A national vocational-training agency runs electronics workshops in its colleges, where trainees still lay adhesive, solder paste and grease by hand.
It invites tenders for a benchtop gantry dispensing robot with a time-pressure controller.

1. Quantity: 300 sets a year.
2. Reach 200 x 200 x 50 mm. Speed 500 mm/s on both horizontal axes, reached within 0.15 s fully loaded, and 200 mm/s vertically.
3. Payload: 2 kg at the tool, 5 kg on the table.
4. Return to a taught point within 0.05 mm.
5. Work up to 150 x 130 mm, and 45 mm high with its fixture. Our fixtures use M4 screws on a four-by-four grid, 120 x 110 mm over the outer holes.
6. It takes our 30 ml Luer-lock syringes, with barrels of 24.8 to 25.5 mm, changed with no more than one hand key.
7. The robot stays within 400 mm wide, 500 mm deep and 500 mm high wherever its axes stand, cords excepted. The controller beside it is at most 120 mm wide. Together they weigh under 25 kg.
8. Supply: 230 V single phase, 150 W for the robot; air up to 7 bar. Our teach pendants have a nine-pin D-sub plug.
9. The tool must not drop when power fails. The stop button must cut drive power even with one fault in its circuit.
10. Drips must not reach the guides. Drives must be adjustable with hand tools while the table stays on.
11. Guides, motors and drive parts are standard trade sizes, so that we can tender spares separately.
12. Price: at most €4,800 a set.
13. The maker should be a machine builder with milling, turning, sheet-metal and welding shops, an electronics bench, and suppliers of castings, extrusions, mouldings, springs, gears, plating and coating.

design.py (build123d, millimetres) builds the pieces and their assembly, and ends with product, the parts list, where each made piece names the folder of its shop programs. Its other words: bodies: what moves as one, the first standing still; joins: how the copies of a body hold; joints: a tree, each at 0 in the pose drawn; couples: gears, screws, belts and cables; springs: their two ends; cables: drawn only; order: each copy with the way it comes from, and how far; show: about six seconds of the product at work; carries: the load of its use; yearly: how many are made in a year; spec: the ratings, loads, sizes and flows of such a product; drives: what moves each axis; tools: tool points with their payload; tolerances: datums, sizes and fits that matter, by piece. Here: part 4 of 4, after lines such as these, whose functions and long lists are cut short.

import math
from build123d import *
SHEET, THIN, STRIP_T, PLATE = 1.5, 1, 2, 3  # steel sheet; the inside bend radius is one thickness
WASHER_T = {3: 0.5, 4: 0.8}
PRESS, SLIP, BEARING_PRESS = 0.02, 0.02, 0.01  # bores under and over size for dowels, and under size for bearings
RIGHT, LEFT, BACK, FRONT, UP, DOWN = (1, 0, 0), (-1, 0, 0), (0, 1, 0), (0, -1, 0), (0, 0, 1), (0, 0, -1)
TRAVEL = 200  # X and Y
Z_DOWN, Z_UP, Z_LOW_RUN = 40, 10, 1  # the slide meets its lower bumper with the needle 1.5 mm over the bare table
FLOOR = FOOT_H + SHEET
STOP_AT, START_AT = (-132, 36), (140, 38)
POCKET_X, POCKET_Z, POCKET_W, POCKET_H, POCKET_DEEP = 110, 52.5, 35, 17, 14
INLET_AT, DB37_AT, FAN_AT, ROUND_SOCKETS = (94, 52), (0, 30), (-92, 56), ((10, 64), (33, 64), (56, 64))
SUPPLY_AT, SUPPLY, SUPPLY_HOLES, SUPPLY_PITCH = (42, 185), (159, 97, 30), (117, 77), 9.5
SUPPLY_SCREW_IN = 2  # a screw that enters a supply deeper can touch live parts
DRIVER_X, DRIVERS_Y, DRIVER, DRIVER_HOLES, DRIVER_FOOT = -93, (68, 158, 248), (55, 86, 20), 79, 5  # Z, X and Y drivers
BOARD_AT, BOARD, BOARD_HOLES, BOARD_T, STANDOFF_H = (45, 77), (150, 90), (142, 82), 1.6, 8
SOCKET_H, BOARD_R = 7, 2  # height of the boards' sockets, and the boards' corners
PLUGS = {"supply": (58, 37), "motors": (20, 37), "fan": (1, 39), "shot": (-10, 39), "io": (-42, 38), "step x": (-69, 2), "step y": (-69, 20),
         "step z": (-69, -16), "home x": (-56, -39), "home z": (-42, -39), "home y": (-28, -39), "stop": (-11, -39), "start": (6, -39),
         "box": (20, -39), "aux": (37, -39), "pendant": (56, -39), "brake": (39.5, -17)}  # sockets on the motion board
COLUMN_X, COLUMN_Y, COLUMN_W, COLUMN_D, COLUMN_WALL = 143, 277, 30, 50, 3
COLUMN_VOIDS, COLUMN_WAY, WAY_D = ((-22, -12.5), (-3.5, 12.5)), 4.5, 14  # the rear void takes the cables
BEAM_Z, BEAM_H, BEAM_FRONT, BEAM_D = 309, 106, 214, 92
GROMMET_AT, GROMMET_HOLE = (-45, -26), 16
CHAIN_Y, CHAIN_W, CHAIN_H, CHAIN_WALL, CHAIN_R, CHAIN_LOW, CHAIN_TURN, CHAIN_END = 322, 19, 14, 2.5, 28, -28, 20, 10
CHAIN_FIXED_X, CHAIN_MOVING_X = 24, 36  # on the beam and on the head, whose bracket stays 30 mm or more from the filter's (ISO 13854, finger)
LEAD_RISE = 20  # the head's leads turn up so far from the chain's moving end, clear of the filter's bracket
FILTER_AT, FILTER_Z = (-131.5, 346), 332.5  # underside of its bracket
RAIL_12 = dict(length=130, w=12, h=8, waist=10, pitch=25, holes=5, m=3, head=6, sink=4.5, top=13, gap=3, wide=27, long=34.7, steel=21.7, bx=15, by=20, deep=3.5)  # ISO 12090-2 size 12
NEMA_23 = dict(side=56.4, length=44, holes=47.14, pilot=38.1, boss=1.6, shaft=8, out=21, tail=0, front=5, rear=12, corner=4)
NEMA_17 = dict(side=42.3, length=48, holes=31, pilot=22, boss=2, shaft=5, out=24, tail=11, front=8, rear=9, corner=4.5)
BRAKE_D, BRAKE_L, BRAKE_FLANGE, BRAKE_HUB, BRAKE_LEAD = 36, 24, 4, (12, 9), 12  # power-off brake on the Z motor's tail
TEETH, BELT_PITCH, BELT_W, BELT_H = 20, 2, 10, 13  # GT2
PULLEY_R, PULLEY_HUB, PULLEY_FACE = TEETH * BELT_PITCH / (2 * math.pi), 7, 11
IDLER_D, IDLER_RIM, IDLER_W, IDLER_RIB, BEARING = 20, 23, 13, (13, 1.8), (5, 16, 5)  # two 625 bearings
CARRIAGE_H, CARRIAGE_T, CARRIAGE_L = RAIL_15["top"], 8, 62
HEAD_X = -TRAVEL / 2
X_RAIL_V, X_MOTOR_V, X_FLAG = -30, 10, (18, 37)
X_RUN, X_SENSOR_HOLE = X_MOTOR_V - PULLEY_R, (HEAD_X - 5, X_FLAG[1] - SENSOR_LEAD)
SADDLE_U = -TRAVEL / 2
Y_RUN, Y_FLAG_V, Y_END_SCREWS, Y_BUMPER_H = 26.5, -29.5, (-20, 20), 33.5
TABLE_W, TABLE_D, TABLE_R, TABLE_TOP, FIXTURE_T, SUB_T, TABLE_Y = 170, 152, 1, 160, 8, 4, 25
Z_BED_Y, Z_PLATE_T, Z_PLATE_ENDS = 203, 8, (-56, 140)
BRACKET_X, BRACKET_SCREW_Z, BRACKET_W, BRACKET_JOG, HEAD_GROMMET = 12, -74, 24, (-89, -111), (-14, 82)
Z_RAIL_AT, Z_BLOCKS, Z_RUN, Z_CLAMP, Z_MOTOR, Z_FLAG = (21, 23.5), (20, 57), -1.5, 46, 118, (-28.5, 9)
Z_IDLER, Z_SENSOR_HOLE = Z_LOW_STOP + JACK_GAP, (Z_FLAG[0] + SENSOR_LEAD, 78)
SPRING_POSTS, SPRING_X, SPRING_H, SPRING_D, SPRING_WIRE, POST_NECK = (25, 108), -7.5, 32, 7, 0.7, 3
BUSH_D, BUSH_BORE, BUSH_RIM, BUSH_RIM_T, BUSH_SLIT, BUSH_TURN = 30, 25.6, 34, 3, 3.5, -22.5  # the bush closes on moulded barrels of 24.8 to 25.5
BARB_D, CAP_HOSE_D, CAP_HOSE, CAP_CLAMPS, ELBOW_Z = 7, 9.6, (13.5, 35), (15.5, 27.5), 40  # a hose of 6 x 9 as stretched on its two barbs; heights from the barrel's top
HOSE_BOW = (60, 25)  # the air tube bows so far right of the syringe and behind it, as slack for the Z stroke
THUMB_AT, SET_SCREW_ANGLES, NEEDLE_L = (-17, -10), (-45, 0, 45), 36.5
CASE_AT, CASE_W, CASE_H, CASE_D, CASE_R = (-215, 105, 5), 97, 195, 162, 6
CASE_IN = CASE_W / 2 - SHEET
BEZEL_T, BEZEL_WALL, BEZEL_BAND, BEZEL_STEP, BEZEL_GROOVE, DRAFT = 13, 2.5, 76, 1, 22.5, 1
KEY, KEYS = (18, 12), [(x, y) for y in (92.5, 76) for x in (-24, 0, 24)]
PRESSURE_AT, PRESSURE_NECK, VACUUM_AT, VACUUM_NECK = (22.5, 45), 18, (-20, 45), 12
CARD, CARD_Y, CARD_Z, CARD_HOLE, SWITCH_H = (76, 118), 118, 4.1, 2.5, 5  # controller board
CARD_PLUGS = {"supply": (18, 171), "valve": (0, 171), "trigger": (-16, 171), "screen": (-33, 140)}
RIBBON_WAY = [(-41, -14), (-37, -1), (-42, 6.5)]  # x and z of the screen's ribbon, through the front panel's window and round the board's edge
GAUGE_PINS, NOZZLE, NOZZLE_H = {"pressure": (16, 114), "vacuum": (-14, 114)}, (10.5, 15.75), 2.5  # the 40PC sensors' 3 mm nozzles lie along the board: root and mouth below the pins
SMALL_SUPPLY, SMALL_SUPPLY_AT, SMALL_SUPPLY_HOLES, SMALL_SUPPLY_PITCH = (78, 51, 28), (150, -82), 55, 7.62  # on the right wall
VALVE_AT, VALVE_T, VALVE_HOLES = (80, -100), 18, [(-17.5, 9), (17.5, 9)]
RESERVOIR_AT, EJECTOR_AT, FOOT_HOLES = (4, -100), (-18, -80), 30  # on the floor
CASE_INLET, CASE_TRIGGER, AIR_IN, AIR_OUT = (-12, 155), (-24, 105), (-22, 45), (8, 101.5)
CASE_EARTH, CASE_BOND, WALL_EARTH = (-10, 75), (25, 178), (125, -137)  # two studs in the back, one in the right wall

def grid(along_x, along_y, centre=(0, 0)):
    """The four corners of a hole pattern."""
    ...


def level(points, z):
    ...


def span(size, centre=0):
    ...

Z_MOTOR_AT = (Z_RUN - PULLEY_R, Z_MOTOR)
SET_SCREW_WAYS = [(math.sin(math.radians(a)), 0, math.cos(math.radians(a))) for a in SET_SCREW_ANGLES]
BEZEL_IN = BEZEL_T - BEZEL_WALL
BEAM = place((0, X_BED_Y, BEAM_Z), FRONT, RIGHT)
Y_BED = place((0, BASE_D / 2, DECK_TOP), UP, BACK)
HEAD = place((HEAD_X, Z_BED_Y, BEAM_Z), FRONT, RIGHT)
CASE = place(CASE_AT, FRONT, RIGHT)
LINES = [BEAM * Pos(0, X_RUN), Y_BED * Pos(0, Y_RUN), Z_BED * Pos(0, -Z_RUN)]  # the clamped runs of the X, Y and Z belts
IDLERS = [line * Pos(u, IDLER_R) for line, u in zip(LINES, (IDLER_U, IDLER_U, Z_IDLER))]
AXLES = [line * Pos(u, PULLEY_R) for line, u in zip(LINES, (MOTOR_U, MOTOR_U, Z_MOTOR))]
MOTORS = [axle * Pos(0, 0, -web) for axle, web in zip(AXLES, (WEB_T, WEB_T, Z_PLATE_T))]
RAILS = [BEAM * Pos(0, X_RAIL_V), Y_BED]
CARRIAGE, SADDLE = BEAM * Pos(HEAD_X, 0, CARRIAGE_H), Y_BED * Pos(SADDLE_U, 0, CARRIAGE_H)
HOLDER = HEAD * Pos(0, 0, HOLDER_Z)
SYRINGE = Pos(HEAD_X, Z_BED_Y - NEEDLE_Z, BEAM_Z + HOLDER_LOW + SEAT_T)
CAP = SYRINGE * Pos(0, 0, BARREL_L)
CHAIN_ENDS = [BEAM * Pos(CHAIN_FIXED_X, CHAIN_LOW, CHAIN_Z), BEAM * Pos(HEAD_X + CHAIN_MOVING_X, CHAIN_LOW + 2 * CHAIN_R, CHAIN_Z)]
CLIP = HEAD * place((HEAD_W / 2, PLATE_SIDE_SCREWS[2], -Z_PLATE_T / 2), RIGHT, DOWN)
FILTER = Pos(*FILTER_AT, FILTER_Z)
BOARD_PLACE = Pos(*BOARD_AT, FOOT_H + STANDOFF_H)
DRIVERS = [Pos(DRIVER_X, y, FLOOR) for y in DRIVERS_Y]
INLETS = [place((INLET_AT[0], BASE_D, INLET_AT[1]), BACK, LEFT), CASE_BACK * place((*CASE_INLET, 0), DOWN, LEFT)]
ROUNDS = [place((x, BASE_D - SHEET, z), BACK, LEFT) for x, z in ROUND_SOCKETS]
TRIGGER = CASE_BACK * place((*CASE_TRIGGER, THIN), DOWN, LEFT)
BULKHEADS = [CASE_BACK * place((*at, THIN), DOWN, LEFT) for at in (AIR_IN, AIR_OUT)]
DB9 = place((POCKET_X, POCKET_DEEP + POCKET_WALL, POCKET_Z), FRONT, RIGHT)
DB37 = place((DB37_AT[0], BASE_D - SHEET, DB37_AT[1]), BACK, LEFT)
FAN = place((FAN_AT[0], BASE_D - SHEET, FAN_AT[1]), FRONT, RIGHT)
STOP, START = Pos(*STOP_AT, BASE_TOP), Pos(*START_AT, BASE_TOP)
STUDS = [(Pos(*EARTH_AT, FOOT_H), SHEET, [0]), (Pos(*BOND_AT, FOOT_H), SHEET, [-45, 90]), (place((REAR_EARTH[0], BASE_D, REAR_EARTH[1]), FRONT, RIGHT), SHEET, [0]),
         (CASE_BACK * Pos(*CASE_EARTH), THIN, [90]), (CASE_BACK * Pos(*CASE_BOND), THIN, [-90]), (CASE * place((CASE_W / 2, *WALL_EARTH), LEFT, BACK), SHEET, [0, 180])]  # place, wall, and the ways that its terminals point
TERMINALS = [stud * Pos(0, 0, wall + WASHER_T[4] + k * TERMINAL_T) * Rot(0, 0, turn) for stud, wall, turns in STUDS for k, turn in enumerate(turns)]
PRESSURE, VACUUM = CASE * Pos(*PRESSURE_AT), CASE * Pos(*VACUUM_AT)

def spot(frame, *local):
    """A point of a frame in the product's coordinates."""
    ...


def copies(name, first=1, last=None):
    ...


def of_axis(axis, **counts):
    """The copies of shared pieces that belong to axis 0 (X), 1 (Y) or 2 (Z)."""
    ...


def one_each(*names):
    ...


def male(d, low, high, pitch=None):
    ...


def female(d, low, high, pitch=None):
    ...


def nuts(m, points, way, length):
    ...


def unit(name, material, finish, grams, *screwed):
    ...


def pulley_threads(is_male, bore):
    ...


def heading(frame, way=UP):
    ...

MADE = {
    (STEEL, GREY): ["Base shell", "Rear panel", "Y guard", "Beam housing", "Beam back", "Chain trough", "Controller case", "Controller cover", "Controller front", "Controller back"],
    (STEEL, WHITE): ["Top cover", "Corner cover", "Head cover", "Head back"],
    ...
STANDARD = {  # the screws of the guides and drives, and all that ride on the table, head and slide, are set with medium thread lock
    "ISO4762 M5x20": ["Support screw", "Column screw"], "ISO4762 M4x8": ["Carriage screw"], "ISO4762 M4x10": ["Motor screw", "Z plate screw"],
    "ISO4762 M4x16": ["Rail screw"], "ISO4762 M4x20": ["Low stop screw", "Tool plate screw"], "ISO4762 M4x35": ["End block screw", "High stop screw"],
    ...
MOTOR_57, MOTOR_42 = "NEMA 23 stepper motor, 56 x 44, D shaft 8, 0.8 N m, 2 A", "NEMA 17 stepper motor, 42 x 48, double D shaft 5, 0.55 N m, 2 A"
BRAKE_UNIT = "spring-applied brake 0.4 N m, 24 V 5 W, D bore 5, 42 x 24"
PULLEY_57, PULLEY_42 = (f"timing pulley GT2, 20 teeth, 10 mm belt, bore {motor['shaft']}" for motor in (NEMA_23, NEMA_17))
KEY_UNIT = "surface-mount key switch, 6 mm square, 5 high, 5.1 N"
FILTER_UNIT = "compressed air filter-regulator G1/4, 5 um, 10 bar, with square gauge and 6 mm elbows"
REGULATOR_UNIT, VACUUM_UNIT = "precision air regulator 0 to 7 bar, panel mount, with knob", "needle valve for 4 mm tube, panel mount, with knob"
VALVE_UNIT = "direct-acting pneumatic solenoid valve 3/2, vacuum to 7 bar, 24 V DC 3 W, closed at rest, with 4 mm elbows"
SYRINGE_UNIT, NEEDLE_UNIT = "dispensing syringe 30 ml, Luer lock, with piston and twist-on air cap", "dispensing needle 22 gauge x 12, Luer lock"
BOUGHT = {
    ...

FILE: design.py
    "Motor 42 caps": unit(MOTOR_42, "die-cast aluminium", "aluminium", 53, *[nuts(3, level(grid(NEMA_17["holes"], NEMA_17["holes"]), z), way, 4.5) for z, way in ((0, DOWN), (-NEMA_17["length"], UP))]),
    "Motor 42 stator": unit(MOTOR_42, "laminated steel", "black paint", 308),
    "Motor 42 shaft": unit(MOTOR_42, "stainless steel 303", "ground steel", 12),
    "Z brake body": unit(BRAKE_UNIT, "steel", "zinc steel", 160),
    "Z brake hub": unit(BRAKE_UNIT, "steel", "black steel", 6.5),
    "Pulley": unit(PULLEY_57, "aluminium 6061", "aluminium", 5, pulley_threads(False, NEMA_23["shaft"])),
    "Pulley set screws": unit(PULLEY_57, "steel 45H", "black steel", 0.4, pulley_threads(True, NEMA_23["shaft"])),
    "Z pulley": unit(PULLEY_42, "aluminium 6061", "aluminium", 6.5, pulley_threads(False, NEMA_17["shaft"])),
    "Z pulley set screws": unit(PULLEY_42, "steel 45H", "black steel", 0.4, pulley_threads(True, NEMA_17["shaft"])),
    "Belt": {**unit("timing belt GT2, 2 mm pitch, 10 wide, polyurethane with steel cords, open, 546 long", "polyurethane rubber", "black rubber", 9), "flexible": True},
    "Z belt": {**unit("timing belt GT2, 2 mm pitch, 10 wide, polyurethane with steel cords, open, 350 long", "polyurethane rubber", "black rubber", 5.8), "flexible": True},
    "Idler pin": unit("low-head shoulder screw 5 x 12, M4 x 6, 12.9, thread lock", "alloy steel", "blackened steel", 3.5, male(4, -6, 0)),
    "Home sensor": unit("optical slot sensor, home switch, 5 mm slot, 24 V NPN", "PBT", "black plastic", 3),
    "Bumper": unit("urethane buffer 10 x 8, 90 Shore A, with stud M3", "rubber", "#d89020 rubber", 1.2, male(3, -6, 0)),
    "Spring post": unit("extension spring anchor post M3, 11 long", "stainless steel 303", "stainless steel", 1, male(3, -5, 0)),
    "Beam grommet": unit("rubber grommet for a 16 mm hole, 16 x 12, 1.5 mm panel", "rubber", "black rubber", 1.38),
    "Head grommet": unit("rubber grommet for a 16 mm hole, 16 x 12, 1 mm panel", "rubber", "black rubber", 1.3),
    "Chain fixed end": unit("end link of the cable drag chain 9 x 14, floor mounted", "PA6", "black plastic", 3),
    "Chain moving end": unit("end link of the cable drag chain 9 x 14, side mounted", "PA6", "black plastic", 3),
    "Hose clip": unit("nylon clip for 4 mm hose, M3", "PA6", "white plastic", 0.3),
    "Filter-regulator body": unit(FILTER_UNIT, "aluminium", "#1f7fd0 paint", 130),
    "Filter-regulator bonnet": unit(FILTER_UNIT, "POM", "#404040 plastic", 40, male(30, 0, 10, 1.5)),
    "Filter-regulator nut": unit("ring nut M30 x 1.5", "POM", "#303030 plastic", 3, female(30, PLATE, 9.5, 1.5)),
    "Filter-regulator bowl": unit(FILTER_UNIT, "PC", "clear", 14),
    "Filter-regulator element": unit(FILTER_UNIT, "sintered polyethylene", "#b8b070 plastic", 4),
    "Filter-regulator gauge": unit(FILTER_UNIT, "POM", "#303030 plastic", 12),
    "Filter-regulator dial": unit(FILTER_UNIT, "aluminium", "white paint", 1),
    "Thumb screw": unit("thumb screw M3 x 22, head 7.5 x 10", "stainless steel 303", "stainless steel", 4.6, male(3, -7, 15.5)),
    "Thumb nut": unit("thumb nut M3 with collar, 9.5 x 6", "stainless steel 303", "stainless steel", 1.8, female(3, 0, BUSH_RIM_T + 3)),
    "Syringe barrel": unit(SYRINGE_UNIT, "PP", "clear", 9),
    "Syringe piston": unit(SYRINGE_UNIT, "HDPE", "white plastic", 2.5),
    "Syringe air cap": unit(SYRINGE_UNIT, "POM", "#858585 plastic", 12),
    "Cap hose": unit("polyurethane hose 6 x 9, 10 bar, cut to 22", "TPU", "clear", 0.9),
    "Cap elbow": unit("push-in elbow for 4 mm tube, with a barb for 6 mm hose, 10 bar", "PBT", "#858585 plastic", 2.2),
    "Ear clamp": unit("one-ear hose clamp 8.8 to 10.5, 5 wide", "stainless steel 304", "stainless steel", 0.8),
    "Needle hub": unit(NEEDLE_UNIT, "PP", "#d4d4d4 plastic", 0.3),
    "Needle": unit(NEEDLE_UNIT, "stainless steel 304", "stainless steel", 0.04),
    "Screen": unit("TFT display 2.4 inch, 320 x 240, SPI, 5 V", "glass", "#a9adf0 plastic", 14),
    "Key switch": unit(KEY_UNIT, "PA6", "black plastic", 0.25),
    "Key switch plunger": unit(KEY_UNIT, "PA6", "black plastic", 0.03),
    "Pressure regulator": unit(REGULATOR_UNIT, "aluminium", "aluminium", 130, male(PRESSURE_NECK, 0, 18, 1)),
    "Pressure regulator nut": unit("panel nut M18 x 1", "brass", "nickel", 8, female(PRESSURE_NECK, BEZEL_T, BEZEL_T + 4, 1)),
    "Pressure knob": unit(REGULATOR_UNIT, "ABS", "#8f928c plastic", 9),
    "Vacuum valve": unit(VACUUM_UNIT, "PBT", "white plastic", 22, male(VACUUM_NECK, 0, 16.5, 1)),
    "Vacuum valve nut": unit("thin panel nut M12 x 1", "brass", "copper", 2, female(VACUUM_NECK, BEZEL_T, BEZEL_T + 2.5, 1)),
    "Vacuum knob": unit(VACUUM_UNIT, "ABS", "#303030 plastic", 2),
    "Vacuum knob rim": unit(VACUUM_UNIT, "aluminium", "chrome", 0.1),
    "Controller supply": unit("enclosed power supply 100-240 V to 24 V 25 W, 1.1 A", "aluminium", "aluminium", 170, nuts(3, [(x, 0, 0) for x in span(SMALL_SUPPLY_HOLES)], UP, SUPPLY_SCREW_IN)),
    "Shot valve body": unit(VALVE_UNIT, "aluminium", "aluminium", 70),
    "Shot valve coil": unit(VALVE_UNIT, "PA6 over copper", "black plastic", 60),
    "Air reservoir": unit("air reservoir 25 ml, 10 bar, with 4 mm push-in ports", "aluminium", "aluminium", 35, nuts(3, [(x, 0, 0) for x in span(FOOT_HOLES)], UP, 5)),
    "Ejector": unit("vacuum ejector, 0.5 mm nozzle, with silencer and 4 mm push-in ports", "PBT", "white plastic", 14, nuts(3, [(x, 0, 0) for x in span(FOOT_HOLES)], UP, 5)),
    "Vent valve": unit("plug-in check valve, 4 mm stem, opens outward at 0.05 bar", "PBT", "black plastic", 1.2),
    "Air inlet": unit("push-in bulkhead Y fitting M14, 6 mm to twice 4 mm tube", "brass", "nickel", 24, male(14, 0, 13, 1)),
    "Air outlet": unit("push-in bulkhead fitting M14, 4 mm tube", "brass", "nickel", 22, male(14, 0, 13, 1)),
    "Bulkhead nut": unit("panel nut M14 x 1", "brass", "nickel", 3, female(14, 0, 4, 1)),
}
PIECES = {name: {"folder": name.lower().replace(" ", "_").replace("-", "_"), "material": material, "finish": finish} for (material, finish), names in MADE.items() for name in names}
PIECES |= {name: {"bought": size} for size, names in STANDARD.items() for name in names} | BOUGHT


def control(name, kind, frame, stroke, *held_by):
    """A button or knob; its spring, latch or thread is inside the bought unit."""
    return {"name": name, "type": kind, "on": "frame", "moves": name, "at": spot(frame, 0, 0, 0), "axis": heading(frame), "range": stroke, "holds_by": held_by}


def carried(axis):
    """What every carriage carries of the belt drive."""
    return of_axis(axis, Belt_anchor=1, Anchor_screw=2, Belt_clamp=1, Clamp_screw=1, Home_flag=1, Flag_screw=2)


KEY_NAMES = [f"{name} key" for name in ("purge", "mode", "shot", "up", "power", "down")]
JACKS = copies("Jack bolt", 1, 2) + ["Jack screw-1"]
SYRINGE_PARTS = one_each("Syringe barrel", "Syringe piston", "Syringe air cap")
BODIES = {
    "frame": ["Deck-1"],
    "table": carried(1) + ["Guide block 15-2"] + one_each("Y carriage", "Saddle", "Table sub-plate", "Fixture plate")
    + copies("Carriage screw", 5, 8) + copies("Saddle screw", 1, 4) + copies("Sub-plate screw", 1, 4) + copies("Table dowel", 1, 2) + copies("Fixture screw", 1, 9),
    "head": carried(0) + of_axis(2, Tensioner=1, Tensioner_screw=2, Idler_pin=1, Idler_bearing_inner_ring=2, Home_sensor=1, Sensor_screw=2, Bumper=2)
    + one_each("Guide block 15", "X carriage", "Z plate", "Head floor", "Rail 12", "Motor 42 caps", "Motor 42 stator", "Z belt", "Z low stop", "Z high stop", "Z spring", "Head cover", "Head back",
               "Head grommet", "Chain bracket", "Chain moving end", "Hose clip", "Z brake body") + ["Spring post-2", JACKS[2]] + copies("Chain screw", 3, 4) + copies("Chain nut", 3, 4)
    + [copy for name, count in {"Carriage screw": 4, "Carriage dowel": 2, "Z plate screw": 6, "Z rail screw": 5, "Z motor screw": 4, "Low stop screw": 2, "High stop screw": 2, "Head cover screw": 10,
                                "Head back nut": 1, "Head back screw": 2, "Bracket screw": 2, "Z brake screw": 4}.items() for copy in copies(name, 1, count)],
    "slide": carried(2) + SYRINGE_PARTS + one_each("Z slide", "Spring post", "Tool plate", "Syringe holder", "Barrel bush", "Thumb screw", "Thumb nut", "Needle hub", "Needle", "Shutter", "Cap hose", "Cap elbow")
    + [copy for name, count in {"Guide block 12": 2, "Slide screw": 8, "Tool plate screw": 2, "Holder screw": 4, "Holder dowel": 2, "Set screw": 4, "Tool dowel": 2, "Shutter screw": 2,
                                "Ear clamp": 2}.items() for copy in copies(name, 1, count)],
    "x rotor": of_axis(0, Motor_57_shaft=1, Pulley=1, Pulley_set_screws=1),
    "y rotor": of_axis(1, Motor_57_shaft=1, Pulley=1, Pulley_set_screws=1),
    "z rotor": one_each("Motor 42 shaft", "Z pulley", "Z pulley set screws", "Z brake hub"),
    "stop": ["Stop button head-1"], "start": ["Start button cap-1"], "pressure": ["Pressure knob-1"], "vacuum": one_each("Vacuum knob", "Vacuum knob rim"),
    **{name: [f"Key-{k + 1}", f"Key switch plunger-{k + 1}"] for k, name in enumerate(KEY_NAMES)},
    **{f"{name} idler": of_axis(axis, Idler=1, Idler_bearing_outer_ring=2) for axis, name in enumerate("xyz")},
}
BEDS = ("frame", "frame", "head")
JOINTS = [
    {"name": "x", "type": "slide", "on": "frame", "moves": "head", "at": spot(RAILS[0], HEAD_X, 0, CARRIAGE_H), "axis": RIGHT, "range": [0, TRAVEL]},
    {"name": "y", "type": "slide", "on": "frame", "moves": "table", "at": spot(SADDLE, 0, 0, 0), "axis": BACK, "range": [0, TRAVEL]},
    {"name": "z", "type": "slide", "on": "head", "moves": "slide", "at": spot(HEAD, Z_RAIL_AT[0], sum(Z_BLOCKS) / 2, RAIL_12["top"]), "axis": UP, "range": [-Z_DOWN, Z_UP]},
    *[{"name": f"{name} {wheel}", "type": "hinge", "on": bed, "moves": f"{name} {wheel}", "at": spot(at, 0, 0, BELT_H), "axis": heading(at)}
      for wheel, places in (("rotor", AXLES), ("idler", IDLERS)) for name, bed, at in zip("xyz", BEDS, places)],
    control("stop", "slide", STOP, [-3, 0], "Stop button head-1", "Stop button body-1"),  # it latches down, and a twist frees it
    control("start", "slide", START, [-1, 0], "Start button cap-1", "Start button body-1"),
    control("pressure", "hinge", PRESSURE, [-1440, 1080], "Pressure knob-1", "Pressure regulator-1"),
    control("vacuum", "hinge", VACUUM, [0, 2880], "Vacuum knob-1", "Vacuum valve-1"),
    *[control(name, "slide", CASE * Pos(*at, CARD_Z), [-0.3, 0], f"Key switch plunger-{k + 1}", f"Key switch-{k + 1}") for k, (name, at) in enumerate(zip(KEY_NAMES, KEYS))],
]
BELTS, WHEELS = ("Belt-1", "Belt-2", "Z belt-1"), ("Pulley-1", "Pulley-2", "Z pulley-1")
# A pulley pulls its belt's clamp by 40 mm a turn. The belts are open, and both ends lie in the clamp
COUPLES = [couple for k, name in enumerate("xyz") for couple in (
    {"follows": f"{name} rotor", "drive": name, "ratio": 360 / (TEETH * BELT_PITCH), "between": [WHEELS[k], f"Belt clamp-{k + 1}"], "belt": BELTS[k]},
    {"follows": f"{name} idler", "drive": f"{name} rotor", "between": [f"Idler-{k + 1}", WHEELS[k]], "belt": BELTS[k]})]
JOINS = [
    *[[f"Idler bearing outer ring-{k + 1}", f"Idler-{k // 2 + 1}", "press"] for k in range(6)],
    *[[copy, "Base shell-1", "press"] for copy in copies("Standoff", 1, 5) + copies("Earth stud", 1, 2) + copies("Driver nut", 1, 6) + copies("Lip nut", 1, 2)],
    *[[copy, "Rear panel-1", "press"] for copy in copies("Inlet nut", 1, 2) + ["Earth stud-3"]],
    *[[f"Cable bush-{k + 1}", ("Deck-1", "Backbone-1")[k // 2], "press"] for k in range(4)],  # their ribs grip the bore
    ["Head back nut-1", "Head back-1", "press"], ["Earth stud-6", "Controller case-1", "press"],
    *[[f"Chain nut-{k + 1}", ("Chain trough-1", "Chain bracket-1")[k // 2], "press"] for k in range(4)],
    *[[copy, "Controller front-1", "press"] for copy in copies("Case nut", 1, 2) + copies("Case nut", 5, 6)],
    *[[copy, "Controller back-1", "press"] for copy in copies("Case nut", 3, 4) + copies("Case nut", 7, 8) + copies("Inlet nut", 3, 4) + copies("Earth stud", 4, 5)],
    *[[copy, "X carriage-1", "press"] for copy in copies("Carriage dowel", 1, 2)],
    *[[copy, "Syringe holder-1", "press"] for copy in copies("Holder dowel", 1, 2)],
    *[[copy, "Z slide-1", "press"] for copy in copies("Tool dowel", 1, 2)],
    *[[copy, "Table sub-plate-1", "press"] for copy in copies("Table dowel", 1, 2)],
    *[[f"Column dowel-{k + 1}", ("Left column-1", "Right column-1")[k % 2], "press"] for k in range(4)],
    *[["Cap hose-1", copy, "press"] for copy in one_each("Syringe air cap", "Cap elbow")],
    *[[copy, "Cap hose-1", "crimp"] for copy in copies("Ear clamp", 1, 2)],
    *[[f"Case foot-{k + 1}", ("Controller cover-1", "Controller case-1")[k // 2], "glue"] for k in range(4)],
    *[[copy, "Controller board-1", "solder"] for copy in copies("Key switch", 1, 6)],
    ["Screen frame-1", "Bezel-1", "glue"], ["Screen-1", "Bezel-1", "glue"], ["Vacuum knob rim-1", "Vacuum knob-1", "press"],
    ["Needle hub-1", "Syringe barrel-1", "press"],  # the Luer lock's thread draws the two cones together
    ["Vent valve-1", "Ejector-1", "press"],  # the push-in port's collet grips the stem
    *[[f"{name} socket insert-1", f"{name} socket shell-1", "crimp"] for name in ("Pendant", "IO")],
    *[[f"Filter-regulator {part}-1", "Filter-regulator body-1", "press"] for part in ("element", "gauge")],  # both come screwed into the body
]


def put(parts, way=None, travel=40):
    return {"put": [parts] if isinstance(parts, str) else parts, **({"from": way, "travel": travel} if way else {})}


def group(name, steps, way, travel):
    """Built aside, then put in as one."""
    return [{"group": name, "steps": steps}, put(f"@{name}", way, travel)]

def drive_steps(axis):
    """Idler, sensor, motor and pulley of one axis, onto its bed."""
    name, out = "xyz"[axis], heading(LINES[axis])
    behind, rings = heading(LINES[axis], DOWN), [[f"Idler bearing {ring} ring-{2 * axis + k}" for ring in ("inner", "outer")] for k in (1, 2)]
    motor = of_axis(axis, Motor_57_caps=1, Motor_57_stator=1, Motor_57_shaft=1) if axis < 2 else one_each("Motor 42 caps", "Motor 42 stator", "Motor 42 shaft")
    return [
        put(motor, behind, 80), put(of_axis(axis, Motor_screw=4), behind, 60) if axis < 2 else put(copies("Z motor screw", 1, 4), out),
        put(BODIES[f"{name} rotor"][1:3], out), put(of_axis(axis, Tensioner=1), out), put(of_axis(axis, Tensioner_screw=2), out),
        *group(f"{name} idler wheel", [put(of_axis(axis, Idler=1)), put(rings[0], behind, 15), put(rings[1], out, 15)], out, 40),
        put(of_axis(axis, Idler_pin=1), out), put(of_axis(axis, Home_sensor=1), out), put(of_axis(axis, Sensor_screw=2), out),
    ]


def carriage_steps(axis, carriage):
    """Belt anchor and home flag, under a carriage."""
    out, behind = heading(LINES[axis]), heading(LINES[axis], DOWN)
    return [put(carriage), put(of_axis(axis, Belt_anchor=1), behind), put(of_axis(axis, Anchor_screw=2), out), put(of_axis(axis, Home_flag=1), behind), put(of_axis(axis, Flag_screw=2), behind)]


def belt_steps(axis):
    across, moves = heading(LINES[axis], BACK), [(0, 2, 0), (CARRIAGE_L * 0.75, 0, 0), (0, 0, 50)] if axis < 2 else [(0, 2, 0), (0, 0, 50)]
    return [{"put": [BELTS[axis]], "in_place": "threaded"}, {"put": of_axis(axis, Belt_clamp=1), "path": [heading(LINES[axis], move) for move in moves]},
            put(of_axis(axis, Clamp_screw=1), across, 14), put(JACKS[axis], heading(LINES[axis], LEFT), 22)]


def earth_steps(k, way):
    first = sum(len(turns) for _, _, turns in STUDS[:k - 1]) + 1
    return [put(copy, way) for copy in [f"Earth washer-{k}", *copies("Earth terminal", first, first + len(STUDS[k - 1][2]) - 1), f"Earth nut-{k}"]]


def fitted(parts, way, fasteners, fastener_way=None, travel=60):
    return [put(parts, way, travel), put(fasteners, fastener_way or way)]


ORDER = [
    put("Deck-1"), put(copies("Cable bush", 1, 2), DOWN),
    *[step for k, name in enumerate(("Left column", "Right column"), 1) for step in group(name.lower(), [put(f"{name}-1"), put(f"Column dowel-{k}", DOWN), put(f"Column dowel-{k + 2}", UP)], UP, 60)],
    put(copies("Column screw", 1, 8), DOWN), *fitted(copies("Side support", 1, 2), DOWN, copies("Support screw", 1, 6), UP),
    *fitted(["Rail 15-2", "Guide block 15-2"], UP, copies("Rail screw", 8, 10)), {**put(copies("Rail screw", 6, 7), UP), "aside": {"Guide block 15-2": [0, TRAVEL, 0]}}, *drive_steps(1),
    put(copies("Y end block", 1, 2), UP, 60), put(copies("End block screw", 5, 8), UP, 60), put("Bumper-3", BACK, 7), put("Bumper-4", FRONT, 7),
    *fitted(copies("Y guard", 1, 2), UP, copies("Guard pillar", 1, 4)),
    *group("y carriage", carriage_steps(1, "Y carriage-1"), UP, 60), put(copies("Carriage screw", 5, 8), UP), *belt_steps(1),
    *group("top", [put("Top cover-1"), put("Stop button plate-1", UP), *fitted(one_each("Stop button body", "Stop button head"), UP, "Stop button nut-1", DOWN),
                   *fitted(one_each("Start button body", "Start button cap"), UP, "Start button nut-1", DOWN)], UP, 200),
    *fitted(copies("Top cover washer", 1, 2), LEFT, copies("Top cover screw", 1, 2)), *fitted(copies("Top cover washer", 3, 4), RIGHT, copies("Top cover screw", 3, 4)),
    *fitted(copies("Corner cover", 1, 2), BACK, copies("Corner screw", 1, 2)),
    *fitted("Saddle-1", UP, copies("Saddle screw", 1, 4)), *fitted("Y cover-1", UP, copies("Y cover screw", 1, 4)),
    *group("sub-plate", [put("Table sub-plate-1"), put(copies("Table dowel", 1, 2), UP)], UP, 60), put(copies("Sub-plate screw", 1, 4), UP), *fitted("Fixture plate-1", UP, copies("Fixture screw", 1, 9)),

    put("Backbone-1", UP, 60), put(copies("Column screw", 9, 16), UP, 120), {"put": copies("Cable bush", 3, 4), "path": [[0, 0, 20], [0, 50, 0]]},
    *fitted(["Rail 15-1", "Guide block 15-1"], FRONT, copies("Rail screw", 3, 5)), {**put(copies("Rail screw", 1, 2), FRONT), "aside": {"Guide block 15-1": [TRAVEL, 0, 0]}}, *drive_steps(0),
    put(copies("X end block", 1, 2), FRONT, 60), put(copies("End block screw", 1, 4), FRONT, 60), put("Bumper-1", RIGHT, 7), put("Bumper-2", LEFT, 7),
    *group("x carriage", carriage_steps(0, "X carriage-1") + [put(copies("Carriage dowel", 1, 2), FRONT)], FRONT, 60), put(copies("Carriage screw", 1, 4), FRONT), *belt_steps(0),
    *fitted("Beam housing-1", FRONT, copies("Housing screw", 1, 3), UP, 120), *fitted("Beam strip-1", FRONT, copies("Strip screw", 1, 2)),
    *group("beam back", [put("Beam back-1"), put("Beam grommet-1", BACK)], BACK, 40), put(copies("Beam back screw", 1, 3), BACK),
    *group("trough", [put("Chain trough-1"), put(copies("Chain nut", 1, 2), DOWN), *fitted("Chain fixed end-1", UP, copies("Chain screw", 1, 2))], BACK, 40), put(copies("Beam back screw", 4, 5), BACK),

    *fitted("Z plate-1", FRONT, copies("Z plate screw", 1, 4)), *fitted("Head floor-1", BACK, copies("Z plate screw", 5, 6), FRONT),
    *fitted(["Rail 12-1"] + copies("Guide block 12", 1, 2), FRONT, copies("Z rail screw", 1, 2)), {**put("Z rail screw-3", FRONT), "aside": {"Guide block 12-1": [0, 0, -Z_DOWN]}},
    {**put(copies("Z rail screw", 4, 5), FRONT), "aside": {copy: [0, 0, -Z_DOWN] for copy in copies("Guide block 12", 1, 2)}}, *drive_steps(2),
    *fitted("Z low stop-1", FRONT, copies("Low stop screw", 1, 2)), put("Bumper-5", UP, 10),
    *group("high stop", [put("Z high stop-1"), put("Bumper-6", DOWN), put("Spring post-2", LEFT)], FRONT, 60), put(copies("High stop screw", 1, 2), FRONT, 50),
    *group("tool slide", [*carriage_steps(2, "Z slide-1"), put("Spring post-1", LEFT), put(copies("Tool dowel", 1, 2), FRONT), *fitted("Tool plate-1", FRONT, copies("Tool plate screw", 1, 2)),
                          *group("holder", [put("Syringe holder-1"), put(copies("Holder dowel", 1, 2), BACK)], FRONT, 40), put(copies("Holder screw", 1, 4), BACK)], FRONT, 60),
    put(copies("Slide screw", 1, 8), FRONT), *belt_steps(2), put("Z spring-1", FRONT),
    {"put": ["Shutter-1"], "path": [[0, -2, 0], [0, 0, 60], [0, -60, 0]]}, put(copies("Shutter screw", 1, 2), FRONT),
    *group("chain arm", [put("Chain bracket-1"), put(copies("Chain nut", 3, 4), BACK), *fitted("Chain moving end-1", FRONT, copies("Chain screw", 3, 4))], UP, 60), put(copies("Bracket screw", 1, 2), UP),
    *fitted(one_each("Z brake body", "Z brake hub"), BACK, copies("Z brake screw", 1, 4)),
    *group("head back", [put("Head back-1"), put("Head back nut-1", RIGHT, 10), put("Head grommet-1", BACK)], UP, 100), put(copies("Head back screw", 1, 2), BACK),
    put("Head cover-1", UP, 220), put(copies("Head cover screw", 1, 5), LEFT), *fitted("Hose clip-1", RIGHT, copies("Head cover screw", 6, 10)),
    *fitted("Filter bracket-1", BACK, copies("Filter bracket screw", 1, 2)),
    *fitted(one_each(*[f"Filter-regulator {part}" for part in ("body", "bonnet", "bowl", "element", "gauge", "dial")]), DOWN, "Filter-regulator nut-1", UP),

    # Shell and rear panel are wired on the bench as one open tray. It is held 100 mm under the frame while the frame's nine leads are plugged, and comes off so for service.
    *group("electronics", [
        put("Base shell-1"), put(copies("Standoff", 1, 5) + copies("Earth stud", 1, 2) + copies("Driver nut", 1, 6), DOWN), put(copies("Lip nut", 1, 2), FRONT, 10),
        *group("rear", [
            put("Rear panel-1"), put(copies("Inlet nut", 1, 2), FRONT), put("Earth stud-3", BACK),
            *fitted(one_each("Mains inlet", "Mains switch rocker"), BACK, copies("Inlet screw", 1, 2)),
            *fitted(one_each("IO socket shell", "IO socket insert"), FRONT, copies("Jack post", 3, 4), BACK), *fitted(copies("Round socket", 1, 3), FRONT, copies("Round socket nut", 1, 3), BACK),
            *fitted("Fan-1", FRONT, copies("Fan screw", 1, 4), BACK), put(copies("Fan nut", 1, 4), FRONT)], BACK, 60), put(copies("Lip screw", 1, 2), BACK),
        *earth_steps(3, FRONT), *earth_steps(1, UP), *earth_steps(2, UP),
        *group("pendant port", [put("Socket housing-1"), *fitted(one_each("Pendant socket shell", "Pendant socket insert"), BACK, copies("Jack post", 1, 2), FRONT)], UP, 80), put(copies("Floor screw", 1, 2), DOWN),
        put("Power supply-1", UP, 80), *fitted(copies("Supply washer", 1, 4), DOWN, copies("Supply screw", 1, 4)),
        *fitted(copies("Stepper driver", 1, 3), UP, copies("Driver screw", 1, 6), UP, 80), *fitted("Motion board-1", UP, copies("Board screw", 1, 5), UP, 80)], DOWN, 100),
    *fitted(copies("Shell washer", 1, 2), DOWN, copies("Shell screw", 1, 2) + copies("Foot", 1, 4)), put(copies("Rear panel screw", 1, 4), BACK),

    put("Barrel bush-1", UP), put(SYRINGE_PARTS, UP, 100), *[put(copy, heading(HOLDER, way), 12) for copy, way in zip(copies("Set screw", 1, 4), SET_SCREW_WAYS + [UP])],
    *group("thumb", [put("Thumb screw-1"), put("Thumb nut-1", DOWN)], UP, 12), put(one_each("Needle hub", "Needle"), DOWN, 15),
    *group("cap tail", [put("Cap elbow-1"), put("Cap hose-1", DOWN), put("Ear clamp-2", DOWN), put("Ear clamp-1", DOWN)], UP, 20),

    *group("controller", [
        put("Controller case-1"), put("Earth stud-6", RIGHT), *earth_steps(6, LEFT), put("Controller supply-1", LEFT), *fitted(copies("Supply washer", 5, 6), RIGHT, copies("Supply screw", 5, 6)),
        *fitted(one_each("Shot valve body", "Shot valve coil"), LEFT, copies("Valve screw", 1, 2), RIGHT), put(copies("Valve nut", 1, 2), LEFT),
        *fitted(one_each("Air reservoir", "Ejector"), LEFT, copies("Unit screw", 1, 4), DOWN), put("Vent valve-1", UP, 12),
        *group("face", [
            put("Bezel-1"), put("Screen frame-1", FRONT), put(["Screen-1"] + copies("Key", 1, 6), BACK),
            *group("card", [put("Controller board-1"), put(copies("Key switch", 1, 6) + copies("Key switch plunger", 1, 6), FRONT)], BACK, 40), put(copies("Card screw", 1, 6), BACK),
            *group("front panel", [put("Controller front-1"), put(copies("Case nut", 1, 2), RIGHT, 10), put(copies("Case nut", 5, 6), LEFT, 10)], BACK, 40), put(copies("Bezel screw", 1, 4), BACK),
            *fitted(one_each("Pressure regulator", "Vacuum valve"), BACK, one_each("Pressure regulator nut", "Vacuum valve nut"), FRONT),
            put(one_each("Pressure knob", "Vacuum knob", "Vacuum knob rim"), FRONT)], FRONT, 80),
        *group("back panel", [
            put("Controller back-1"), put(copies("Case nut", 3, 4), RIGHT, 10), put(copies("Case nut", 7, 8), LEFT, 10), put(copies("Inlet nut", 3, 4), FRONT), put(copies("Earth stud", 4, 5), BACK),
            *earth_steps(4, FRONT), *earth_steps(5, FRONT), *fitted(["Mains inlet-2", "Mains switch rocker-2"], BACK, copies("Inlet screw", 3, 4)),
            *fitted(["Round socket-4", "Air inlet-1", "Air outlet-1"], FRONT, ["Round socket nut-4"] + copies("Bulkhead nut", 1, 2), BACK)], BACK, 60),
        *fitted(copies("Case washer", 5, 8), RIGHT, copies("Case screw", 5, 8)), put("Controller cover-1", BACK, 200),
        *fitted(copies("Case washer", 1, 4), LEFT, copies("Case screw", 1, 4)), put(copies("Case foot", 1, 4), DOWN)], LEFT, 100),
    put(copies("Trigger plug", 1, 2), BACK),
]


def lead(d, finish, *stretches):
    """A cable or tube. Each stretch is a body and the corners of the way on it; the corners are rounded to over three diameters."""
    through = []
    for body, *corners in stretches:
        corners = [Vector(*corner) for corner in corners]
        legs = [(b - a).normalized() for a, b in zip(corners, corners[1:])]
        marks = [(corners[0], legs[0])]
        for corner, before, after in zip(corners[1:], legs, legs[1:]):
            back = 3.1 * d * math.tan(math.radians(before.get_angle(after)) / 2)
            marks += [(corner - before * back, before), (corner + after * back, after)]
        marks.append((corners[-1], legs[-1]))
        through += [[body, [round(v, 2) for v in at], [round(v, 3) for v in way]] for k, (at, way) in enumerate(marks) if k == 0 or (at - marks[k - 1][0]).length > 1]
    return {"d": d, "finish": finish, "through": through}


def on(frame, *points):
    return [spot(frame, *p) for p in points]


def at_height(point, z):
    return point[0], point[1], z


def hop(start, end, z, *between):
    """Up from one terminal, along at height z, and down to another."""
    return [start, at_height(start, z), *level(between, z), at_height(end, z), end]


def socket(name, across=0):
    return spot(BOARD_PLACE, PLUGS[name][0] + across, PLUGS[name][1], BOARD_T + SOCKET_H)


def card_socket(name, across=0):
    return CARD_PLUGS[name][0] + across, CARD_PLUGS[name][1], CARD_Z - BOARD_T - SOCKET_H


def on_nozzle(name, down):
    """A point on the axis of a pressure sensor's nozzle, so far below its pins."""
    return GAUGE_PINS[name][0], GAUGE_PINS[name][1] - down, CARD_Z - BOARD_T - NOZZLE_H


def to_nozzle(name):
    """Forward to the controller board, and up along it over a sensor's nozzle."""
    turn = on_nozzle(name, NOZZLE[1] + 15)
    return at_height(turn, -50), turn, on_nozzle(name, NOZZLE[0])


def from_board(name, z, *way):
    return [socket(name), at_height(socket(name), z), *way]


def from_driver(k, z):
    """The motor's lead, from the driver's plug up to height z."""
    return on(DRIVERS[k], (DRIVER[0] / 2 - 5, 22, 15), (DRIVER[0] / 2 - 5, 22, z - FLOOR))


def up_column(side, z, dx, dy, top):
    """Through the side support's rear window and the column, into the beam."""
    x, y = side * COLUMN_X + dx, COLUMN_Y + COLUMN_WAY + dy
    return [(side * 100, 262 + dy, z), (x, y, z), (x, y, top)]


def in_chain(across, up=0):
    """The ends of the chain's run, on the beam and on the head."""
    return on(CHAIN_ENDS[0], (CHAIN_END, up, across)), on(CHAIN_ENDS[1], (CHAIN_END, -up, across))


def to_head(across, up, aside, grommet, *inside):
    """From the beam's grommet, so far aside of its middle, through the chain and the head's grommet."""
    (low,), (high,) = in_chain(across, up)
    x, y = HEAD_GROMMET[0] + grommet[0], HEAD_GROMMET[1] + grommet[1]
    rise = HEAD_X + CHAIN_MOVING_X - LEAD_RISE - up
    return [(GROMMET_AT[0] + aside, 286, low[2]), (GROMMET_AT[0] + aside, *low[1:]), low], ("head", high, (rise, *high[1:]), (HEAD_X + x, high[1], BEAM_Z + y), *on(HEAD, *[(u, y if v is None else v, h) for u, v, h in inside]))


def supply_terminal(k):  # L, N, earth, minus, minus, plus, plus
    return SUPPLY_AT[0] + SUPPLY[0] / 2 - 7.5, SUPPLY_AT[1] + SUPPLY_PITCH * (3 - k), FLOOR + 17


def small_terminal(k):  # L, N, earth, minus, plus
    return CASE_IN - 17, SMALL_SUPPLY_AT[0] + SMALL_SUPPLY_PITCH * (2 - k), SMALL_SUPPLY_AT[1] - SMALL_SUPPLY[0] / 2 + 7.5


def from_ring(k):
    """Out of an earth terminal's barrel."""
    return on(TERMINALS[k], (17, 0, 2.6), (26, 0, 2.6))


def in_case(d, finish, *corners):
    return lead(d, finish, ("frame", *on(CASE, *corners)))


def in_frame(d, finish, *corners):
    return lead(d, finish, ("frame", *corners))


BROWN, BLUE, EARTH, RED, BLACK, SHEATH, TUBE = "brown plastic", "blue plastic", "#8fb400 plastic", "red plastic", "black plastic", "grey plastic", "#3a8fe0 plastic"
INLET_TABS = ((-7, -16), (7, -16), (0, -12))  # live, neutral, earth
Z_MOTOR_RUN = to_head(3.5, 0, 1.5, (2.5, -1.5), (Z_MOTOR_AT[0], None, -51.5), (Z_MOTOR_AT[0], Z_MOTOR - NEMA_17["side"] / 2 - 4, -51.5))
Z_BRAKE_RUN = to_head(-0.5, -2, -2.5, (-0.3, 2.5), (Z_MOTOR_AT[0], None, -Z_PLATE_T - NEMA_17["length"] - BRAKE_LEAD), (Z_MOTOR_AT[0], Z_MOTOR - BRAKE_D / 2 - 2, -Z_PLATE_T - NEMA_17["length"] - BRAKE_LEAD))
Z_SENSOR_RUN = to_head(-0.5, 2, -2.5, (-3.5, -1), (HEAD_GROMMET[0] - 3.5, None, -65), (*Z_SENSOR_HOLE, -25), (*Z_SENSOR_HOLE, 8), (Z_SENSOR_HOLE[0], Z_FLAG[1] + Z_UP + 3.5, 8))
(HOSE_LOW,), (HOSE_HIGH,) = in_chain(-4.5, -1)
OUTLET, INLET = spot(BULKHEADS[1], 0, 0, 3), spot(BULKHEADS[0], 0, 0, 3)
CLIP_EYE = spot(CLIP, 0, 8, 3)
(EARTH_X, EARTH_Y), REAR = CASE_EARTH, THIN + WASHER_T[4] - CASE_D

# Rails of the robot
#   Mains, 100-240 V, 3 A: the inlet, with its 4 A time-lag fuse, switch and filter, feeds the supply by brown and blue 0.75 mm2; earth has a stud of its own in the shell.
#   A second stud bonds the supply and the rear panel. Serrated washers on masked seats bond the shell to the frame, and the frame to the top cover.
#   24 V, 6.5 A: the supply feeds the board's "supply" socket by red and black 1 mm2, behind a 6.3 A fuse in a holder. It runs the fan, the sensors, the inputs and the outputs.
#   24 V motors, 4 A: two force-guided relays in series switch it to the "motors" socket, and a 0.5 mm2 pair takes it to each driver (2 A a phase).
#   The first relay charges the rail through 22 ohms; the second closes once it stands over 20 V.
#   24 V run, 0.25 A: through the second poles of both relays, with no capacitor on it; it feeds the Z brake and the shot contact.
#   5 V, 1 A, and 3.3 V: made on the board, for the step lines, the pendant and the logic.
# Loads and inputs of the robot
#   Y motor: rear driver, four cores under the deck. X motor: middle driver, four cores up the right column. Z motor: front driver, four cores up the left column and through the chain.
#   Step, direction and enable: "step x", "step y" and "step z" to the drivers. The axes have no encoders.
#   Z brake, 0.21 A: "brake", two cores up the left column and through the chain. It closes on a stop, when the motor rail sags under 20 V, and while the drivers are disabled.
#   Home sensors: "home y" through the deck, "home x" up the left column, "home z" up the left column and through the chain.
#   Stop button, on "stop": each contact feeds one relay's coil, and either relay alone cuts drivers, brake and shot. The microcontroller reads both contacts and both
#   relays' break contacts, and won't restart on one that sticks. Start button: "start". Fan, 0.05 A: "fan".
#   The frame's leads end in keyed plugs, and lie in loops that let the tray down by 100 mm. The brake's plug, JST PH, fits no other socket of the board.
#   Sockets: "pendant" at the front; "io" (8 inputs, 8 outputs), "shot", "aux" and "box" at the rear. The trigger lead joins "shot" to the controller.
# Controller
#   Mains as above. Earth has a stud of its own in the back; a second stud bonds the case and the supply, and serrated washers bond the cover and the front.
#   24 V, 1.1 A, from its supply to the board's "supply" socket; 5 V and 3.3 V are made on the board.
#   Valve coil, 0.125 A: the board's MOSFET, on "valve". Trigger: an optocoupler, on "trigger". Screen: "screen". The two pressure sensors stand on the board.
#   Supply, valve and trigger each have a plug of their own series: JST VH, XH and PH.
# Air, 7 bar at most
#   Filter-regulator, 6 mm tube, air inlet. One branch: pressure regulator, reservoir, port P of the valve. The other: vacuum valve, ejector, port R. Port A: air outlet, 4 mm tube, elbow, clamped hose, air cap.
#   The two sensors' tubes, 4 x 2.5, are pushed over their 3 mm nozzles, and a crimped ferrule holds each.
#   At the end of a shot the syringe blows off through port R and the vent valve, which spares the vacuum sensor; then the ejector sucks back.
CABLES = [
    *[in_frame(2.4, colour, *on(INLETS[0], (*tab, -35), (*tab, -35 - run), (tab[0], z - INLET_AT[1], -35 - run)), at_height(supply_terminal(k), z), supply_terminal(k))
      for k, (colour, tab, run, z) in enumerate(((BROWN, INLET_TABS[0], 12, 54), (BLUE, INLET_TABS[1], 16, 58)))],
    in_frame(2.4, EARTH, *on(INLETS[0], (*INLET_TABS[2], -35), (*INLET_TABS[2], -44)), *on(TERMINALS[0], (40, 12, 22), (38, 2, 2.6), (17, 0, 2.6))),
    in_frame(2.4, EARTH, from_ring(1)[0], *hop(from_ring(1)[1], supply_terminal(2), 50)),
    in_frame(2.4, EARTH, *from_ring(2), spot(TERMINALS[3], 26, -10, 22), *from_ring(3)[::-1]),
    *[in_frame(2.6, colour, *hop(supply_terminal(k), socket("supply", across), z)) for colour, k, across, z in ((RED, 6, -2, 44), (BLACK, 4, 2, 48))],
    *[in_frame(3.4, RED, *hop(socket("motors", across), spot(DRIVERS[k], DRIVER[0] / 2 - 5, 4, 15), z)) for k, (across, z) in enumerate(((-8, 44), (0, 48), (8, 52)))],
    *[in_frame(3.4, SHEATH, *hop(socket(f"step {name}"), spot(DRIVERS[k], DRIVER[0] / 2 - 5, -20, 15), z, *between)) for k, (name, z, between) in enumerate((("z", 50, ()), ("x", 50, ()), ("y", 54, ((-50, 130),))))],
    in_frame(4.5, BLACK, *from_driver(2, 60), (-88, 235, 60), (-88, 145, 60), (-Y_RUN - PULLEY_R, 145, 60), *on(MOTORS[1], (-54, 0, -38), (-NEMA_23["side"] / 2 - 4, 0, -38))),
    in_frame(4.5, BLACK, *from_driver(1, 66), (60, 135, 66), (100, 190, 66), *up_column(1, 66, 0, 0, 278), *on(MOTORS[0], (-62, -41, -22), (-62, 0, -38), (-NEMA_23["side"] / 2 - 4, 0, -38))),
    lead(4.5, BLACK, ("frame", *from_driver(0, 62), (-70, 30, 62), (-102, 30, 62), *up_column(-1, 62, 0, 3.5, Z_MOTOR_RUN[0][0][2]), *Z_MOTOR_RUN[0]), Z_MOTOR_RUN[1]),
    lead(3, RED, ("frame", *from_board("brake", 74, (60, 75, 74), (-96, 75, 74), *up_column(-1, 74, 3.7, 0, Z_BRAKE_RUN[0][0][2]), *Z_BRAKE_RUN[0])), Z_BRAKE_RUN[1]),
    lead(3, SHEATH, ("frame", *from_board("home z", 70, (-108, 45, 70), *up_column(-1, 70, 0, -3.2, 287), *Z_SENSOR_RUN[0])), Z_SENSOR_RUN[1]),
    in_frame(3, SHEATH, *from_board("home x", 66, (-114, 38, 66), *up_column(-1, 66, -3.7, 0, BEAM_Z + X_SENSOR_HOLE[1]),
                                    *on(BEAM, (*X_SENSOR_HOLE, -26), (*X_SENSOR_HOLE, 8), (HEAD_X + X_FLAG[0] - 3.5, X_SENSOR_HOLE[1], 8)))),
    in_frame(3, SHEATH, *from_board("home y", 60, (17, 100, 60), (76, 100, 60), *on(Y_BED, (SADDLE_U, -76, -40), (SADDLE_U, -76, 8), (SADDLE_U, Y_FLAG_V - 6.5, 8)))),
    in_frame(4, RED, *from_board("stop", 80, (34, 95, 80), (-90, 95, 80), (-90, STOP_AT[1], 80), (*STOP_AT, 80), spot(STOP, 0, 0, -29))),
    in_frame(3, SHEATH, *from_board("start", 84, (51, 100, 84), (105, 100, 84), (105, START_AT[1], 84), (*START_AT, 84), spot(START, 0, 0, -27))),
    in_frame(3, SHEATH, *from_board("pendant", POCKET_Z, spot(DB9, 0, 0, -20), spot(DB9, 0, 0, -7))),
    *[in_frame(1.4, colour, socket("fan", u), at_height(socket("fan", u), 72), *[(u - 66, y, 72) for y in (232, 303.5 + u)], spot(FAN, 20, 16, 5 - u)) for colour, u in ((RED, -1.25), (BLACK, 1.25))],
    in_frame(4.5, SHEATH, *from_board("io", 56, (6, 250, 56), (6, 250, DB37_AT[1]), spot(DB37, -6, 0, -7))),
    *[in_frame(3.4, SHEATH, *from_board(name, z, (x, 150, z), (x, 230, z), spot(at, 0, 0, -40), spot(at, 0, 0, -12))) for name, at, (x, _), z in zip(("shot", "aux", "box"), ROUNDS, ROUND_SOCKETS, (72, 76, 80))],
    in_frame(5, BLACK, *on(ROUNDS[0], (0, 0, 37), (0, 0, 60)), (-100, 368, 30), (-200, 350, 60), *on(TRIGGER, (0, 0, 65), (0, 0, 37))),
    lead(CHAIN_H, BLACK, ("frame", *on(CHAIN_ENDS[0], (CHAIN_END, 0, 0), (CHAIN_TURN, 0, 0))), ("head", *on(CHAIN_ENDS[1], (CHAIN_TURN, 0, 0), (CHAIN_END, 0, 0)))),

    *[in_case(2.4, colour, *[(CASE_INLET[0] - tab[0], CASE_INLET[1] + tab[1], z) for z in (35 - CASE_D, front)], (across, small_terminal(k)[1], front), (across, *small_terminal(k)[1:]), small_terminal(k))
      for k, (colour, tab, front, across) in enumerate(((BROWN, INLET_TABS[0], -98, 4), (BLUE, INLET_TABS[1], -92, 8)))],
    in_case(2.4, EARTH, *[(CASE_INLET[0], CASE_INLET[1] + INLET_TABS[2][1], z) for z in (35 - CASE_D, -116)], (EARTH_X, 120, -116), (EARTH_X, 112, REAR + 2.6), (EARTH_X, EARTH_Y + 17, REAR + 2.6)),
    in_frame(2.4, EARTH, *from_ring(5), *from_ring(6)[::-1]),
    in_frame(2.4, EARTH, *from_ring(7), *on(CASE, (24, 99, WALL_EARTH[1]), (10, 124, -125), (10, *small_terminal(2)[1:]), small_terminal(2))),
    *[in_case(2, colour, small_terminal(k), (x, *small_terminal(k)[1:]), (x, small_terminal(k)[1], -60), (*card_socket("supply", across)[:2], -26), card_socket("supply", across))
      for colour, k, x, across in ((BLACK, 3, 14, -1.25), (RED, 4, 12, 1.25))],
    *[in_case(1.6, colour, card_socket("valve", u), (*card_socket("valve", u)[:2], -24), *[(CASE_IN - 9 + 2 * u, VALVE_AT[0], z) for z in (-24, VALVE_AT[1] + 60)]) for colour, u in ((BLACK, -1.25), (RED, 1.25))],
    in_case(3, SHEATH, card_socket("trigger"), (*card_socket("trigger")[:2], -40), (*CASE_TRIGGER, -110), (*CASE_TRIGGER, REAR + 12)),
    in_case(1, SHEATH, card_socket("screen"), (*card_socket("screen")[:2], RIBBON_WAY[0][1]), *[(x, CARD_PLUGS["screen"][1], z) for x, z in RIBBON_WAY], (-30, CARD_PLUGS["screen"][1], BEZEL_IN - 3)),

    in_frame(6, TUBE, *on(FILTER, (0, -28, -29), (0, -28, INLET[2] - FILTER_Z)), (INLET[0], FILTER_AT[1] - 28, INLET[2]), INLET),
    in_case(4, TUBE, (-16.5, 45, -149), (-16.5, 45, -130), (-5, 48, -100), (13.5, 54, -76), (13.5, 54, -53)),
    in_case(4, TUBE, (-27.5, 45, -149), (-27.5, 45, -110), (-27.5, 50.5, -80), (-20, 50.5, -52), (-20, 50.5, -29)),
    in_case(4, TUBE, (-20, 39.5, -29), (-20, 39.5, -50), (-28, 37, -76), (-28, 37, -128), (-18, 12.5, -128), (-18, 12.5, -103)),
    in_case(4, TUBE, (30.5, 36, -53), (30.5, 36, -152), (4, 16.5, -152), (4, 16.5, -133)),
    in_case(4, TUBE, (4, 30, -108), (4, 58.5, -108), (35, 58.5, -108)),
    in_case(4, TUBE, (-18, 22, -92), (-18, 58.5, -92), (35, 58.5, -92)),
    in_case(4, TUBE, (35, AIR_OUT[1], VALVE_AT[1]), (*AIR_OUT, VALVE_AT[1]), (*AIR_OUT, -149)),
    in_case(4, TUBE, (13.5, 36, -53), (13.5, 36, -74), (0, 66, -74), *to_nozzle("pressure")),
    in_case(4, TUBE, (-18, 22, -80), (-18, 70, -80), *to_nozzle("vacuum")),
    *[in_case(4.8, "nickel", on_nozzle(name, NOZZLE[0]), on_nozzle(name, NOZZLE[1])) for name in GAUGE_PINS],  # the ferrules
    lead(4, "clear", ("frame", OUTLET, (OUTLET[0], HOSE_LOW[1], OUTLET[2]), (-112, HOSE_LOW[1], OUTLET[2]), (-112, *HOSE_LOW[1:]), HOSE_LOW),
         ("head", HOSE_HIGH, (-90, *HOSE_HIGH[1:]), (-90, HOSE_HIGH[1], CLIP_EYE[2]), (CLIP_EYE[0], HOSE_HIGH[1] - 20, CLIP_EYE[2]), (CLIP_EYE[0], CLIP_EYE[1] - 15, CLIP_EYE[2])),
         ("slide", *on(CAP, (*HOSE_BOW, ELBOW_Z), (HOSE_BOW[0], 0, ELBOW_Z), (3, 0, ELBOW_Z)))),
]


product = {
    "name": "Benchtop gantry dispensing robot",
    "yearly": 300,
    "pieces": PIECES,
    "bodies": BODIES,
    "joins": JOINS,
    "joints": JOINTS,
    "couples": COUPLES,
    "drives": [  # at the belt. Rated: a third of the holding torque at 750 rpm, half of it at 300 rpm. Peak: pull-out at low speed. The steel-corded belt bears about 100 N on its ten teeth
        {"joint": "x", "by": ["Motor 57 stator-1", "Motor 57 shaft-1"], "rated": 41, "peak": 94, "speed": 500},
        {"joint": "y", "by": ["Motor 57 stator-2", "Motor 57 shaft-2"], "rated": 41, "peak": 94, "speed": 500},
        {"joint": "z", "by": ["Motor 42 stator-1", "Motor 42 shaft-1"], "rated": 43, "peak": 65, "speed": 200, "brake": True},
    ],
    "tools": [{"on": "Needle-1", "at": spot(SYRINGE, 0, 0, -NEEDLE_L), "payload_kg": 2}, {"on": "Fixture plate-1", "at": [0, TABLE_Y, TABLE_TOP], "payload_kg": 5}],
    # The spring takes the slide's own weight off the motor; with the power off, the brake holds slide and tool.
    "springs": [{"copy": "Z spring-1", "from": ["slide", spot(HEAD, SPRING_X, SPRING_POSTS[0] + POST_NECK / 2, SPRING_H)], "to": ["head", spot(HEAD, SPRING_X, SPRING_POSTS[1] - POST_NECK / 2, SPRING_H)]}],
    "tolerances": {"Idler": {"features": [{"at": [(BEARING[1] - BEARING_PRESS) / 2, 0, z], "size": [-0.013, 0.005]} for z in span(IDLER_W / 2)]}},  # bearing seats 16 N7
    "cables": CABLES,
    "order": ORDER,
    "show": [
        {"move": {"x": 50, "y": 50}, "seconds": 0.8}, {"move": {"z": -40}, "seconds": 0.5}, {"move": {"x": 160}, "seconds": 0.9}, {"move": {"y": 150}, "seconds": 0.9},
        {"move": {"x": 50}, "seconds": 0.9}, {"move": {"y": 50}, "seconds": 0.9}, {"move": {"z": 0}, "seconds": 0.5}, {"move": {"x": 0, "y": 0}, "seconds": 0.8},
    ],
    "carries": [{"on": ["Fixture plate-1"], "newtons": 50}],
    "spec": {"grams": 19000, "volts": 230, "watts": 150,
             "flows": [{"of": "adhesive", "bar": 7, "in": spot(SYRINGE, 0, 0, 30), "out": spot(SYRINGE, 0, 0, 0.5 - NEEDLE_L), "bore": 0.4}]},
}
